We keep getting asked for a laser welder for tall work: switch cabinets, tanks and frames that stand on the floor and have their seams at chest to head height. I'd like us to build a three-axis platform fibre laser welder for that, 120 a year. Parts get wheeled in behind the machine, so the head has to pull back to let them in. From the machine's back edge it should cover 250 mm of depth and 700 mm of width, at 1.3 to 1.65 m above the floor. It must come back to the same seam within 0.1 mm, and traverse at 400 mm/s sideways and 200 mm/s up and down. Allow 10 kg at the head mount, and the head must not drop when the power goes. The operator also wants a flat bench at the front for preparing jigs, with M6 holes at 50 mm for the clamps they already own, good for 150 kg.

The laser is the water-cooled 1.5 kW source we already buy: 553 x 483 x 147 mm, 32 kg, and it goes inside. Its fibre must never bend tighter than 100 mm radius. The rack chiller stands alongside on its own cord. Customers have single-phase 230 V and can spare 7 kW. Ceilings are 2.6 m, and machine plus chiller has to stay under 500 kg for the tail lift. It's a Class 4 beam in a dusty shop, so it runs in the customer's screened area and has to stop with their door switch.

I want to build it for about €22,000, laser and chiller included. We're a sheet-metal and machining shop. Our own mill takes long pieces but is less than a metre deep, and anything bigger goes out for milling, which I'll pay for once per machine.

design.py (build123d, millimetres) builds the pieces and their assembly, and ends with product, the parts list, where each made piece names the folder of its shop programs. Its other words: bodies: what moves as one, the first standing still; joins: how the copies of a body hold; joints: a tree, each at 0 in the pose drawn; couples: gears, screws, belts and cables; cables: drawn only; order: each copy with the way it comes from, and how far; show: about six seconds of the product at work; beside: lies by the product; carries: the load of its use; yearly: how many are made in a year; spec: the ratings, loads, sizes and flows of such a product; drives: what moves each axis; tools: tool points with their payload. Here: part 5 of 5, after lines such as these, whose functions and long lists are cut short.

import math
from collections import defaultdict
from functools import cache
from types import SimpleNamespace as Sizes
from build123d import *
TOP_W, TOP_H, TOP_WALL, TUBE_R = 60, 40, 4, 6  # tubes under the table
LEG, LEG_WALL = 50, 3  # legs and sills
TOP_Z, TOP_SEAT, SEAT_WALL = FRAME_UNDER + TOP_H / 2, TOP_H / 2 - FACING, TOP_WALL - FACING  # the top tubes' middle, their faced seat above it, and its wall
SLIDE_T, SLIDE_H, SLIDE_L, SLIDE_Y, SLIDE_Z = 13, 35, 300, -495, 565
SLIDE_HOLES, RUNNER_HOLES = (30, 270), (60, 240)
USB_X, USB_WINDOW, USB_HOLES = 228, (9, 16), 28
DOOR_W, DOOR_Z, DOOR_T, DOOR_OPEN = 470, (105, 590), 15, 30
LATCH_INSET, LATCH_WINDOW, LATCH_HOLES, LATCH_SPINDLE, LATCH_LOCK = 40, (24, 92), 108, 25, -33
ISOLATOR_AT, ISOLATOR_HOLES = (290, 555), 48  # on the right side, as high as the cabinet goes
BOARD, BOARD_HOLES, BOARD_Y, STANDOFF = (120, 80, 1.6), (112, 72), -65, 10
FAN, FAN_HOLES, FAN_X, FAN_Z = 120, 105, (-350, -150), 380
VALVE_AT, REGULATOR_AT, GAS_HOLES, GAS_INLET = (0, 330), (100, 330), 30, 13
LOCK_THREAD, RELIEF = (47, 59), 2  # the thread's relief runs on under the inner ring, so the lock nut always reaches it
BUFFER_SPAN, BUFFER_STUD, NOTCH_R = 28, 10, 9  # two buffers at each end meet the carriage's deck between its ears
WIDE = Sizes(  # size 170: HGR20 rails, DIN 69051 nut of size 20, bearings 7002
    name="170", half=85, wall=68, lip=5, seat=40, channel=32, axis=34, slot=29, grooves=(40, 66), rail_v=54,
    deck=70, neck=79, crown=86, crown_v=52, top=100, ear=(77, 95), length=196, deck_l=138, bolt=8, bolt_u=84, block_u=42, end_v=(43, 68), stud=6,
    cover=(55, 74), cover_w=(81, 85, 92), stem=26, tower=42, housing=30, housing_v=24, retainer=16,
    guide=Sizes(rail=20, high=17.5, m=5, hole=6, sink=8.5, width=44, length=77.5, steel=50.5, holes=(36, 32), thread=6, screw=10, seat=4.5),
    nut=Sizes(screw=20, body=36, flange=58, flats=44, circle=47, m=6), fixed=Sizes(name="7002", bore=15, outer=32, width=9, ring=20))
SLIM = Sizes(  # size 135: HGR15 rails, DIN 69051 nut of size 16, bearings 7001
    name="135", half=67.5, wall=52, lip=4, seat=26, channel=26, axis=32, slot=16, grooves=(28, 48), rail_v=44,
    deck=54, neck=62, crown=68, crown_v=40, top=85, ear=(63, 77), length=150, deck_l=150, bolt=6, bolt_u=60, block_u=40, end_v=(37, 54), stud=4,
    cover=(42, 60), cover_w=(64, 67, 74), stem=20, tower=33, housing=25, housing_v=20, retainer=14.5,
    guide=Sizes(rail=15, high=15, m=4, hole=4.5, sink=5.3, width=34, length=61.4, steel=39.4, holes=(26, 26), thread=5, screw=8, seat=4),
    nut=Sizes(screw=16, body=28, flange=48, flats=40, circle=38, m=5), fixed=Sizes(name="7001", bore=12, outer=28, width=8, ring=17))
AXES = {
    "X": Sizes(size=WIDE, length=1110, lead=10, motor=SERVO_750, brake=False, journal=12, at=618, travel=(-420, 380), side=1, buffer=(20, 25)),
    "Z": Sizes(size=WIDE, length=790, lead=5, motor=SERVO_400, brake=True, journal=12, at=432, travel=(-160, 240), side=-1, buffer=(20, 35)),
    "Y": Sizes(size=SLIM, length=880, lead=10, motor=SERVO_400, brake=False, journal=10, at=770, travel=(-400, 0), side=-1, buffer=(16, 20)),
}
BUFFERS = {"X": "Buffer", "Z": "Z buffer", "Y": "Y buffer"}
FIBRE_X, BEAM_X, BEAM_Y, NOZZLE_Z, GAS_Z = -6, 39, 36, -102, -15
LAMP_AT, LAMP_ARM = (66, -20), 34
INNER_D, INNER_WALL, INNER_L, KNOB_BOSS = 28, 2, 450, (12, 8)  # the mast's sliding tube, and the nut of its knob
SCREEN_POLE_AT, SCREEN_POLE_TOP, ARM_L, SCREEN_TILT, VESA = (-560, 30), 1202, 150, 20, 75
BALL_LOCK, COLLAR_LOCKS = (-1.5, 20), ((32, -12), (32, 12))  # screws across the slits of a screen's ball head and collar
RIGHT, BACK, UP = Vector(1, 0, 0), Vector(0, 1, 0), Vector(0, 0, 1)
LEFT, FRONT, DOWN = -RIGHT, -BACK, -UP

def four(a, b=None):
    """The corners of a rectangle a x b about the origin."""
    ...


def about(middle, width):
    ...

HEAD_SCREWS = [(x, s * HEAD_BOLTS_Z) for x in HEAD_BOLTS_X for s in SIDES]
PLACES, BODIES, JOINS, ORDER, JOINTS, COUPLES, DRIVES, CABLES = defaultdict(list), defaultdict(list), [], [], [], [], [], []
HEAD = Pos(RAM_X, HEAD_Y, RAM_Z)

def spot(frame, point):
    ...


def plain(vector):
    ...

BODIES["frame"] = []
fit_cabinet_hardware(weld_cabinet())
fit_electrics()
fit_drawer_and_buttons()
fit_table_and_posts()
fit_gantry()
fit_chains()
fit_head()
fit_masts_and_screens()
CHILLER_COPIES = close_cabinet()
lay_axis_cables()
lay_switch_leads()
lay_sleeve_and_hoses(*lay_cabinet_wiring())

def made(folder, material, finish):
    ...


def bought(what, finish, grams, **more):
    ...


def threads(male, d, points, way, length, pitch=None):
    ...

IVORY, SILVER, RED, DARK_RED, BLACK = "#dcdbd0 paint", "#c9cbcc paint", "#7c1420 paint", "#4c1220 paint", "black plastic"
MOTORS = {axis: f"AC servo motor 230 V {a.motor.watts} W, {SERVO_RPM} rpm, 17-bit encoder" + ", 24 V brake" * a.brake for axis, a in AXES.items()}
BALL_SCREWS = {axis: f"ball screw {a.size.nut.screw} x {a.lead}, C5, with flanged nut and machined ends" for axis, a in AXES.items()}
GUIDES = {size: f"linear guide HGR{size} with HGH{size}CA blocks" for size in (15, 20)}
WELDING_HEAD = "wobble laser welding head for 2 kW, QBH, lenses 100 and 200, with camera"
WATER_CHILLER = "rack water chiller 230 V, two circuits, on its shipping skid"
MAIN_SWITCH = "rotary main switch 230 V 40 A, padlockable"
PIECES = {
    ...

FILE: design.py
    "Mast neck": made("mast_neck", "mild steel S235", SILVER),
    "Column pole": made("column_pole", "mild steel S235", SILVER),
    "Screen pole": made("screen_pole", "mild steel S235", SILVER),
    "Saddle base": made("saddle_base", "steel DC01", SILVER),
    "Saddle cheek": made("saddle_cheek", "steel DC01", SILVER),
    "Saddle bed": made("saddle_bed", "steel DC01", SILVER),
    "Relay board": made("relay_board", "FR4", "green"),
    "X rail": bought(GUIDES[20], "steel", 2240, material="bearing steel 100Cr6"),
    "X ball screw": bought(BALL_SCREWS["X"], "steel", 2550, material="bearing steel 100Cr6", threads=threads(True, 15, [(LOCK_THREAD[0], 0, 0)], RIGHT, LOCK_THREAD[1] - LOCK_THREAD[0], 1)),
    "X ball nut": bought(BALL_SCREWS["X"], "steel", 330, material="bearing steel 100Cr6"),
    "X coupling": bought("clamp disc coupling 39 x 41, bores 19 and 12", "aluminium", 100, material="aluminium 7075-T6"),
    "X motor stator": bought(MOTORS["X"], "black paint", 1500, material="aluminium A380"),
    "X motor rotor": bought(MOTORS["X"], "steel", 750, material="steel C45"),
    "X encoder": bought(MOTORS["X"], BLACK, 90),
    "Z rail": bought(GUIDES[20], "steel", 1530, material="bearing steel 100Cr6"),
    "Z ball screw": bought(BALL_SCREWS["Z"], "steel", 1760, material="bearing steel 100Cr6", threads=threads(True, 15, [(LOCK_THREAD[0], 0, 0)], RIGHT, LOCK_THREAD[1] - LOCK_THREAD[0], 1)),
    "Z ball nut": bought(BALL_SCREWS["Z"], "steel", 330, material="bearing steel 100Cr6"),
    "Z coupling": bought("clamp disc coupling 34 x 41, bores 14 and 12", "aluminium", 80, material="aluminium 7075-T6"),
    "Z motor stator": bought(MOTORS["Z"], "black paint", 800, material="aluminium A380"),
    "Z motor rotor": bought(MOTORS["Z"], "steel", 430, material="steel C45"),
    "Z encoder": bought(MOTORS["Z"], BLACK, 90),
    "Y rail": bought(GUIDES[15], "steel", 1130, material="bearing steel 100Cr6"),
    "Y ball screw": bought(BALL_SCREWS["Y"], "steel", 1300, material="bearing steel 100Cr6", threads=threads(True, 12, [(LOCK_THREAD[0], 0, 0)], RIGHT, LOCK_THREAD[1] - LOCK_THREAD[0], 1)),
    "Y ball nut": bought(BALL_SCREWS["Y"], "steel", 190, material="bearing steel 100Cr6"),
    "Y coupling": bought("clamp disc coupling 34 x 41, bores 14 and 10", "aluminium", 80, material="aluminium 7075-T6"),
    "Y motor stator": bought(MOTORS["Y"], "black paint", 800, material="aluminium A380"),
    "Y motor rotor": bought(MOTORS["Y"], "steel", 370, material="steel C45"),
    "Y encoder": bought(MOTORS["Y"], BLACK, 90),
    "Z brake": bought(MOTORS["Z"], "black paint", 380, material="steel C45"),
    "Guide block 20": bought(GUIDES[20], "steel", 300, material="bearing steel 100Cr6", threads=threads(False, WIDE.guide.m, [(u, v, WIDE.deck - WIDE.seat) for u, v in four(*WIDE.guide.holes)], DOWN, WIDE.guide.thread)),
    "Bearing 7002 outer ring": bought("angular contact ball bearing 7002 AC 2RS", "steel", 20, material="bearing steel 100Cr6"),
    "Bearing 7002 inner ring": bought("angular contact ball bearing 7002 AC 2RS", "steel", 10, material="bearing steel 100Cr6"),
    "Lock nut M15": bought("self-locking bearing nut M15x1", "blackened steel", 15, material="steel C45", threads=threads(False, 15, [(0, 0, 0)], UP, 11, 1)),
    "Guide block 15": bought(GUIDES[15], "steel", 180, material="bearing steel 100Cr6", threads=threads(False, SLIM.guide.m, [(u, v, SLIM.deck - SLIM.seat) for u, v in four(*SLIM.guide.holes)], DOWN, SLIM.guide.thread)),
    "Bearing 7001 outer ring": bought("angular contact ball bearing 7001 AC 2RS", "steel", 14, material="bearing steel 100Cr6"),
    "Bearing 7001 inner ring": bought("angular contact ball bearing 7001 AC 2RS", "steel", 7, material="bearing steel 100Cr6"),
    "Lock nut M12": bought("self-locking bearing nut M12x1", "blackened steel", 15, material="steel C45", threads=threads(False, 12, [(0, 0, 0)], UP, 11, 1)),
    "Floating bearing outer ring": {"bought": "BEARING 6000"},
    "Floating bearing inner ring": {"bought": "BEARING 6000"},
    **{BUFFERS[axis]: bought(f"urethane buffer {a.buffer[0]} x {a.buffer[1]}, 90 Shore A, with M{a.size.stud} stud", "#c8901e plastic", grams,
                             threads=threads(True, a.size.stud, [(0, 0, 0)], DOWN, BUFFER_STUD)) for (axis, a), grams in zip(AXES.items(), (14, 18, 7))},
    "Proximity switch": bought("inductive proximity switch, flat, 24 V NPN, 4 mm", BLACK, 12),
    "Switch splitter": bought("three-way sensor splitter 24 V", BLACK, 15),
    "Slot nut": bought("T-slot nut M4 with spring ball", "zinc steel", 3, material="mild steel S235", threads=threads(False, 4, [(0, 0, 0)], FRONT, 4)),
    "X drag chain": bought("drag chain 25 x 50, R60, 29 links", BLACK, 1100, material="PA6"),
    "Z drag chain": bought("drag chain 25 x 50, R60, 25 links", BLACK, 950, material="PA6"),
    "Y drag chain": bought("drag chain 25 x 50, R75, 24 links", BLACK, 900, material="PA6"),
    "Head body": bought(WELDING_HEAD, "aluminium", 1350, material="aluminium 6061-T6", threads=threads(False, 5, [(x, 0, z) for x, z in HEAD_SCREWS], BACK, 11) + threads(False, 4, [(LAMP_AT[0], y, LAMP_AT[1]) for y in about(BEAM_Y, 30)], LEFT, 7)),
    "Collimator": bought(WELDING_HEAD, "aluminium", 240, material="aluminium 6061-T6"),
    "Collimator lens": bought(WELDING_HEAD, "clear", 5, material="glass"),
    "Focus lens": bought(WELDING_HEAD, "clear", 6, material="glass"),
    "Protective window": bought(WELDING_HEAD, "clear", 2, material="glass"),
    "Wobble mirror": bought(WELDING_HEAD, "chrome", 4, material="glass"),
    "Wobble motor": bought(WELDING_HEAD, "aluminium", 90),
    "Nozzle": bought(WELDING_HEAD, "aluminium", 45),
    "Camera": bought(WELDING_HEAD, "black paint", 150),
    "Blue lamp": bought("blue LED spot lamp 24 V 3 W", "aluminium", 60, material="aluminium 6061-T6"),
    "Fibre plug": bought("water-cooled QBH plug of the delivery fibre, 50 um, 10 m", "chrome", 180, material="stainless steel 304"),
    "Fibre lock": bought(WELDING_HEAD, "chrome", 55, material="stainless steel 304"),
    "Levelling foot": bought("levelling foot M16, 80 across", "chrome", 520, material="mild steel S235", threads=threads(True, 16, [(0, 0, 110)], DOWN, 76)),
    "Foot nut": {"bought": "ISO4032 M16"},
    "Washer M10": {"bought": "ISO7089 M10"},
    "Dowel": {"bought": "ISO2338 6x16"},
    "Locating pin": {"bought": "ISO2338 5x12"},
    "Diamond pin": bought("diamond locating pin 6 x 16, ground shank p6, head 5.97", "steel", 3, material="bearing steel 100Cr6"),
    "Small diamond pin": bought("diamond locating pin 5 x 12, ground shank p6, head 4.97", "steel", 2, material="bearing steel 100Cr6"),
    "Castor fork": bought("low swivel castor 50, 200 kg", "zinc steel", 420, material="mild steel S235"),
    "Castor wheel": bought("low swivel castor 50, 200 kg", BLACK, 80, material="PA6"),
    "Tube plug": bought("ribbed tube plug 60 x 40", BLACK, 8, material="LDPE"),
    "Pole plug": bought("ribbed tube plug 35", BLACK, 6, material="LDPE"),
    "Panel grommet": bought("grommet for a 30 mm hole", "black rubber", 3, material="rubber"),
    "Hose grommet": bought("grommet for a 34 mm hole", "black rubber", 4, material="rubber"),
    "Post grommet": bought("grommet for a 46 mm hole", "black rubber", 6, material="rubber"),
    "Table grommet": bought("grommet for a 40 mm hole", "black rubber", 8, material="rubber"),
    "Tray grommet": bought("grommet for an 18 mm hole", "black rubber", 1, material="rubber"),
    "Hinge leaf": bought("weld-on hinge 60 x 12 with a drive-out pin", IVORY, 55, material="mild steel S235"),
    "Hinge knuckle": bought("weld-on hinge 60 x 12 with a drive-out pin", IVORY, 20, material="mild steel S235"),
    "Latch": bought("flush cam latch with key lock", "black paint", 110, material="zinc", threads=threads(False, 4, [(0, 0, z) for z in about(0, LATCH_HOLES)], LEFT, 6.5)),
    "Latch handle": bought("flush cam latch with key lock", "black paint", 45, material="zinc", threads=threads(False, 5, [(DOOR_T + 5.5, 0, 0)], LEFT, 13.5)),
    "Latch tongue": bought("flush cam latch with key lock", "zinc steel", 25, material="mild steel S235"),
    "Slide channel": bought("full-extension ball bearing drawer slide 35 x 300 with hold-in detent", "zinc steel", 190, material="steel DC01"),
    "Slide runner": bought("full-extension ball bearing drawer slide 35 x 300 with hold-in detent", "zinc steel", 150, material="steel DC01", threads=threads(False, 4, [(SLIDE_T, y, 0) for y in RUNNER_HOLES], LEFT, 8.9)),
    "Keyboard": bought("USB keyboard with touch pad", BLACK, 500),
    "Push button": bought("lit push button 22 mm, 24 V", "chrome", 35, threads=threads(True, 22, [(0, 0, 0)], DOWN, 14, 1)),
    "Button cap": bought("lit push button 22 mm, 24 V", "#12703a plastic", 3),
    "Stop switch": bought("emergency stop 22 mm, two break contacts", "chrome", 45, threads=threads(True, 22, [(0, 0, 0)], DOWN, 14, 1)),
    "Stop mushroom": bought("emergency stop 22 mm, two break contacts", "#a01820 plastic", 12),
    "Button nut": bought("ring nut M22x1", BLACK, 2, threads=threads(False, 22, [(0, 0, 0)], UP, 4, 1)),
    "USB socket": bought("panel USB A socket", BLACK, 12, threads=threads(False, 3, [(0, 0, z) for z in about(0, USB_HOLES)], BACK, 8)),
    "Conduit flange": bought("conduit flange for a 40 mm sleeve", BLACK, 35, material="PA6"),
    "Star knob": bought("star knob screw M6, 34 across", BLACK, 18, threads=threads(True, 6, [(0, 0, 0)], UP, 15)),
    "Monitor arm": bought("monitor arm with pole clamp and ball head, VESA 75", "black paint", 420, material="aluminium A380", threads=threads(False, 6, [(1, *p) for p in COLLAR_LOCKS], RIGHT, 7)),
    "Monitor head": bought("monitor arm with pole clamp and ball head, VESA 75", "black paint", 160, material="aluminium A380", threads=threads(False, 5, [(1, *BALL_LOCK)], RIGHT, 7)),
    "Monitor": bought("17 inch monitor 12 V 20 W", BLACK, 2200, threads=threads(False, 4, [(x, 0, z) for x, z in four(VESA)], FRONT, 9)),
    "Monitor screen": bought("17 inch monitor 12 V 20 W", "#8d96ad plastic", 440, material="glass"),
    "Camera monitor": bought("crosshair camera monitor 12 V 6 W", BLACK, 450, threads=threads(False, 4, [(x, 0, z) for x, z in four(VESA)], FRONT, 9)),
    "Camera monitor screen": bought("crosshair camera monitor 12 V 6 W", "#101014 plastic", 90, material="glass"),
    "Coiled cord": bought("handwheel pendant 24 V with coiled cord and holding magnet", "black rubber", 90),
    "Pendant magnet": bought("handwheel pendant 24 V with coiled cord and holding magnet", "steel", 7),
    "Pendant": bought("handwheel pendant 24 V with coiled cord and holding magnet", BLACK, 330),
    "Handwheel": bought("handwheel pendant 24 V with coiled cord and holding magnet", "blackened steel", 110),
    "Selector knob": bought("handwheel pendant 24 V with coiled cord and holding magnet", "aluminium", 8),
    "Pendant key": bought("handwheel pendant 24 V with coiled cord and holding magnet", "#c0202c plastic", 2),
    "Laser source": bought("fibre laser source 1500 W, 1080 nm, water cooled, 230 V", "#5a6690 paint", 32000),
    "Industrial PC": bought("fanless industrial PC 12 V 40 W", "dark grey paint", 1600),
    "Servo drive 750 W": bought("AC servo drive 230 V 750 W, 17 A peak, with STO", "dark grey plastic", 1000),
    "Servo drive 400 W": bought("AC servo drive 230 V 400 W, 10 A peak, with STO and built-in braking resistor", "dark grey plastic", 800),
    "Motion controller": bought("four-axis laser welding motion controller 24 V 10 W", "#2a4f8f paint", 800),
    "Mains filter": bought("mains filter 230 V 20 A", "zinc steel", 500),
    "DIN rail": bought("mounting rail 35 x 7.5, EN 60715", "zinc steel", 190, material="steel DC01"),
    "Breaker": bought("two-pole circuit breaker 230 V C40", "light grey plastic", 230),
    "Terminal row": bought("terminal block 230 V 40 A, 11 bridged ways with fuses", "light grey plastic", 220),
    "Contactor": bought("contactor 18 A, coil 24 V, with a mirror and a make contact", "light grey plastic", 350),
    "Safety relay": bought("two-channel safety relay 24 V, three instant and two delayed contacts", "light grey plastic", 350),
    "Supply 24 V": bought("power supply 230 V to 24 V 10 A", "light grey plastic", 900),
    "Supply 12 V": bought("power supply 230 V to 12 V 10 A", "light grey plastic", 550),
    "Supply 15 V": bought("wobble driver with supply, 230 V to +-15 V 3 A", "light grey plastic", 600),
    "Earth stud": bought("earth screw M5x8 with toothed washer and ring terminal", "brass", 4, material="brass C360", threads=threads(True, 5, [(0, 0, 0)], DOWN, 8)),
    "Earth nut": {"bought": "ISO4032 M5"},
    "Table rivet nut": bought("knurled blind rivet nut M8, small countersunk head", "zinc steel", 5, material="mild steel S235", set=True, threads=threads(False, 8, [(0, 0, -SEAT_WALL - 2)], DOWN, 12)),
    "Backplate rivet nut": bought("knurled blind rivet nut M5, small countersunk head", "zinc steel", 2, material="mild steel S235", set=True, threads=threads(False, 5, [(0, 0, -TOP_WALL - 2)], DOWN, 7)),
    "Panel rivet nut": bought("knurled blind rivet nut M5, small countersunk head", "zinc steel", 2, material="mild steel S235", set=True, threads=threads(False, 5, [(0, 0, -LEG_WALL - 2)], DOWN, 8)),
    "Clinch nut M3": {"bought": "CLINCH M3"},
    "Clinch nut M4": {"bought": "CLINCH M4"},
    "Clinch nut M5": {"bought": "CLINCH M5"},
    "Chain nut": {"bought": "ISO10511 M4"},
    "Knob nut": bought("round weld nut M6, 12 x 8", SILVER, 5, material="mild steel S235", threads=threads(False, 6, [(0, 0, 0)], UP, KNOB_BOSS[1])),
    "Mains plug": bought("mains plug 230 V 63 A, IEC 60309", "#2a55a8 plastic", 450),
    "Standoff": bought("hexagon spacer M3 x 10, male and female", "brass", 2, material="brass C360", threads=threads(True, 3, [(0, 0, 0)], DOWN, 5) + threads(False, 3, [(0, 0, STANDOFF)], DOWN, 7)),
    "Cabinet fan": bought("fan 120 x 38, 24 V 6 W", BLACK, 250, threads=threads(False, 4, [(x, 0, z) for x, z in four(FAN_HOLES)], FRONT, 10)),
    "Gas valve": bought("solenoid valve 24 V 5 W, G1/4", "brass", 200, threads=threads(False, 4, [(0, 0, z) for z in about(0, GAS_HOLES)], FRONT, 10)),
    "Gas regulator": bought("gas regulator 0.4 MPa, G1/4, with flowmeter and needle valve for 5 to 25 l/min", "aluminium", 280, threads=threads(False, 4, [(0, 0, z) for z in about(0, GAS_HOLES)], FRONT, 10)),
    "Isolator": bought(MAIN_SWITCH, "light grey plastic", 160, threads=threads(False, 4, [(0, y, z) for y, z in four(ISOLATOR_HOLES)], LEFT, 10)),
    "Isolator handle": bought(MAIN_SWITCH, "#c0202c plastic", 45),
    "Interlock socket": bought("panel socket M12, twelve poles, 24 V", "chrome", 20, threads=threads(True, 16, [(0, 0, 0)], DOWN, 12, 1.5)),
    "Socket nut": bought("lock nut M16x1.5", "chrome", 5, material="brass C360", threads=threads(False, 16, [(0, 0, 0)], UP, 4, 1.5)),
    "Mains gland": bought("cable gland M25x1.5 with strain relief", BLACK, 22, material="PA6", threads=threads(True, 25, [(0, 0, 0)], DOWN, 10, 1.5)),
    "Gland nut": bought("gland lock nut M25x1.5", BLACK, 2, material="PA6", threads=threads(False, 25, [(0, 0, 0)], UP, 6, 1.5)),
    "Chiller case": bought(WATER_CHILLER, "#e4e6e4 paint", 13000),
    "Chiller works": bought(WATER_CHILLER, "dark grey paint", 26000),
    "Chiller fan": bought(WATER_CHILLER, "black paint", 3200),
    "Chiller port": bought(WATER_CHILLER, BLACK, 25),
    "Chiller skid": bought(WATER_CHILLER, "pine", 6000, material="plywood"),
    **{name: {"bought": f"{standard} {name.split()[-1]}"} for kind, standard in (("Cap screw", "ISO4762"), ("Button screw", "ISO7380")) for name in PLACES if name.startswith(kind)},
}

product = {
    "name": "Three-axis platform fibre laser welder",
    "yearly": 120,
    "pieces": PIECES,
    "bodies": dict(BODIES),
    "joins": JOINS,
    "joints": sorted(JOINTS, key=lambda j: j["name"] not in AXES),
    "couples": COUPLES,
    "drives": DRIVES,
    # The focus lies 15 below the nozzle, 1280 to 1680 above the floor and behind the posts: the work stands there on a fixture of its own.
    # The beam and the slides are open, so it runs only in a screened Class 4 area, whose door switch and warning lamp plug into the interlock socket by way of the start box.
    "tools": [{"on": "Head bracket-1", "at": plain(spot(HEAD, (BEAM_X, BEAM_Y, NOZZLE_Z))), "payload_kg": 10}],
    "beside": CHILLER_COPIES,  # it stands on the floor, joined to the machine only by its hoses and its alarm lead
    # Supply rails
    #   230 V 40 A: cord, isolator, breaker, fused terminal row; feeds the laser (22 A, fuse 32), the three supplies (fuses 4) and, by filter and contactor, the drives (8 A, fuse 16).
    #   24 V 10 A from Supply 24 V: controller, safety relay, STO inputs, contactor coil, relay board, switches, buttons, pendant, fans.
    #   12 V 10 A from Supply 12 V: PC and both monitors; the camera by its lead from the PC.   +-15 V 3 A from Supply 15 V: wobble motors, as the controller commands.
    #   Earth: terminal row to the backplate's stud, on to those of the cabinet, rear panel, table and doors; each slide by its motor cable's earth core.
    # Loads and inputs
    #   X motor (5 A, 17 peak): 750 W drive; Z and Y motors (3 A, 10 peak): 400 W drives; orange 4 x 0.75 mm2 (U, V, W, earth) through the left post and the chains.
    #     What Z gives back as it sinks goes into its drive's own braking resistor (100 ohm, 40 W).
    #   Encoders: each to its drive, green.   Nine proximity switches: by a splitter and one black lead an axis to its drive, which brakes by itself at a limit.
    #   Z brake (24 V 0.3 A): its own black 2 x 0.5 mm2 from relay K1 through the post and the X chain to the brake's plug.
    #     Only the Z drive's brake output works K1, and only while the motor holds its torque. A two-way suppressor across the coil lets the brake fall quickly.
    #   Gas valve: K2.   Blue lamp: K3, lead in the sleeve.   The controller works both.
    #   Stop (category 1): two channels through the mushroom and, by the interlock socket, the start box's stop and the door switch to the safety relay.
    #     At once it opens both interlock channels of the laser and the controller's stop input, which ends the program, takes back the beam's command and brakes all axes.
    #     After 0.1 s it opens both STO channels of each drive; one of them also drops the contactor, the other the relay board's supply, so the brake falls.
    #     The reset in the start box, outside the screens, works through the contactor's mirror contact, and starts nothing; the contactor's make contact lights the area's warning lamp.
    #   The start button in that box, the bench's two push buttons and the pendant are controller inputs; only the first starts the program.   Fans: straight on 24 V.
    #   Chiller: its own cord, which runs off to a wall socket; its alarm lead goes to the controller.
    "cables": CABLES,
    "order": ORDER,
    "show": [
        {"move": {"X": -290, "Y": 120, "Z": -205}, "seconds": 1.3},
        {"light": True, "seconds": 0.2},
        {"move": {"Y": 170}, "seconds": 0.5, "steady": True},
        {"move": {"X": -360}, "seconds": 0.7, "steady": True},
        {"move": {"Y": 120}, "seconds": 0.5, "steady": True},
        {"move": {"X": -290}, "seconds": 0.7, "steady": True},
        {"move": {"X": 50, "Y": 340}, "seconds": 1.1},
        {"move": {"X": 110}, "seconds": 0.6, "steady": True},
        {"move": {"X": 0, "Y": 0, "Z": 0}, "seconds": 1.3},
    ],
    "carries": [{"on": ["Table-1"], "newtons": 1500}],
    "spec": {"grams": 420000, "volts": 230, "watts": 7000,
             "flows": [{"of": "argon", "bar": 0.5, "bore": 2.5, "in": plain(spot(HEAD, (BEAM_X, 2 * BEAM_Y + 14, GAS_Z))),
                        "out": plain(spot(HEAD, (BEAM_X, BEAM_Y, NOZZLE_Z + 2)))}]},
}
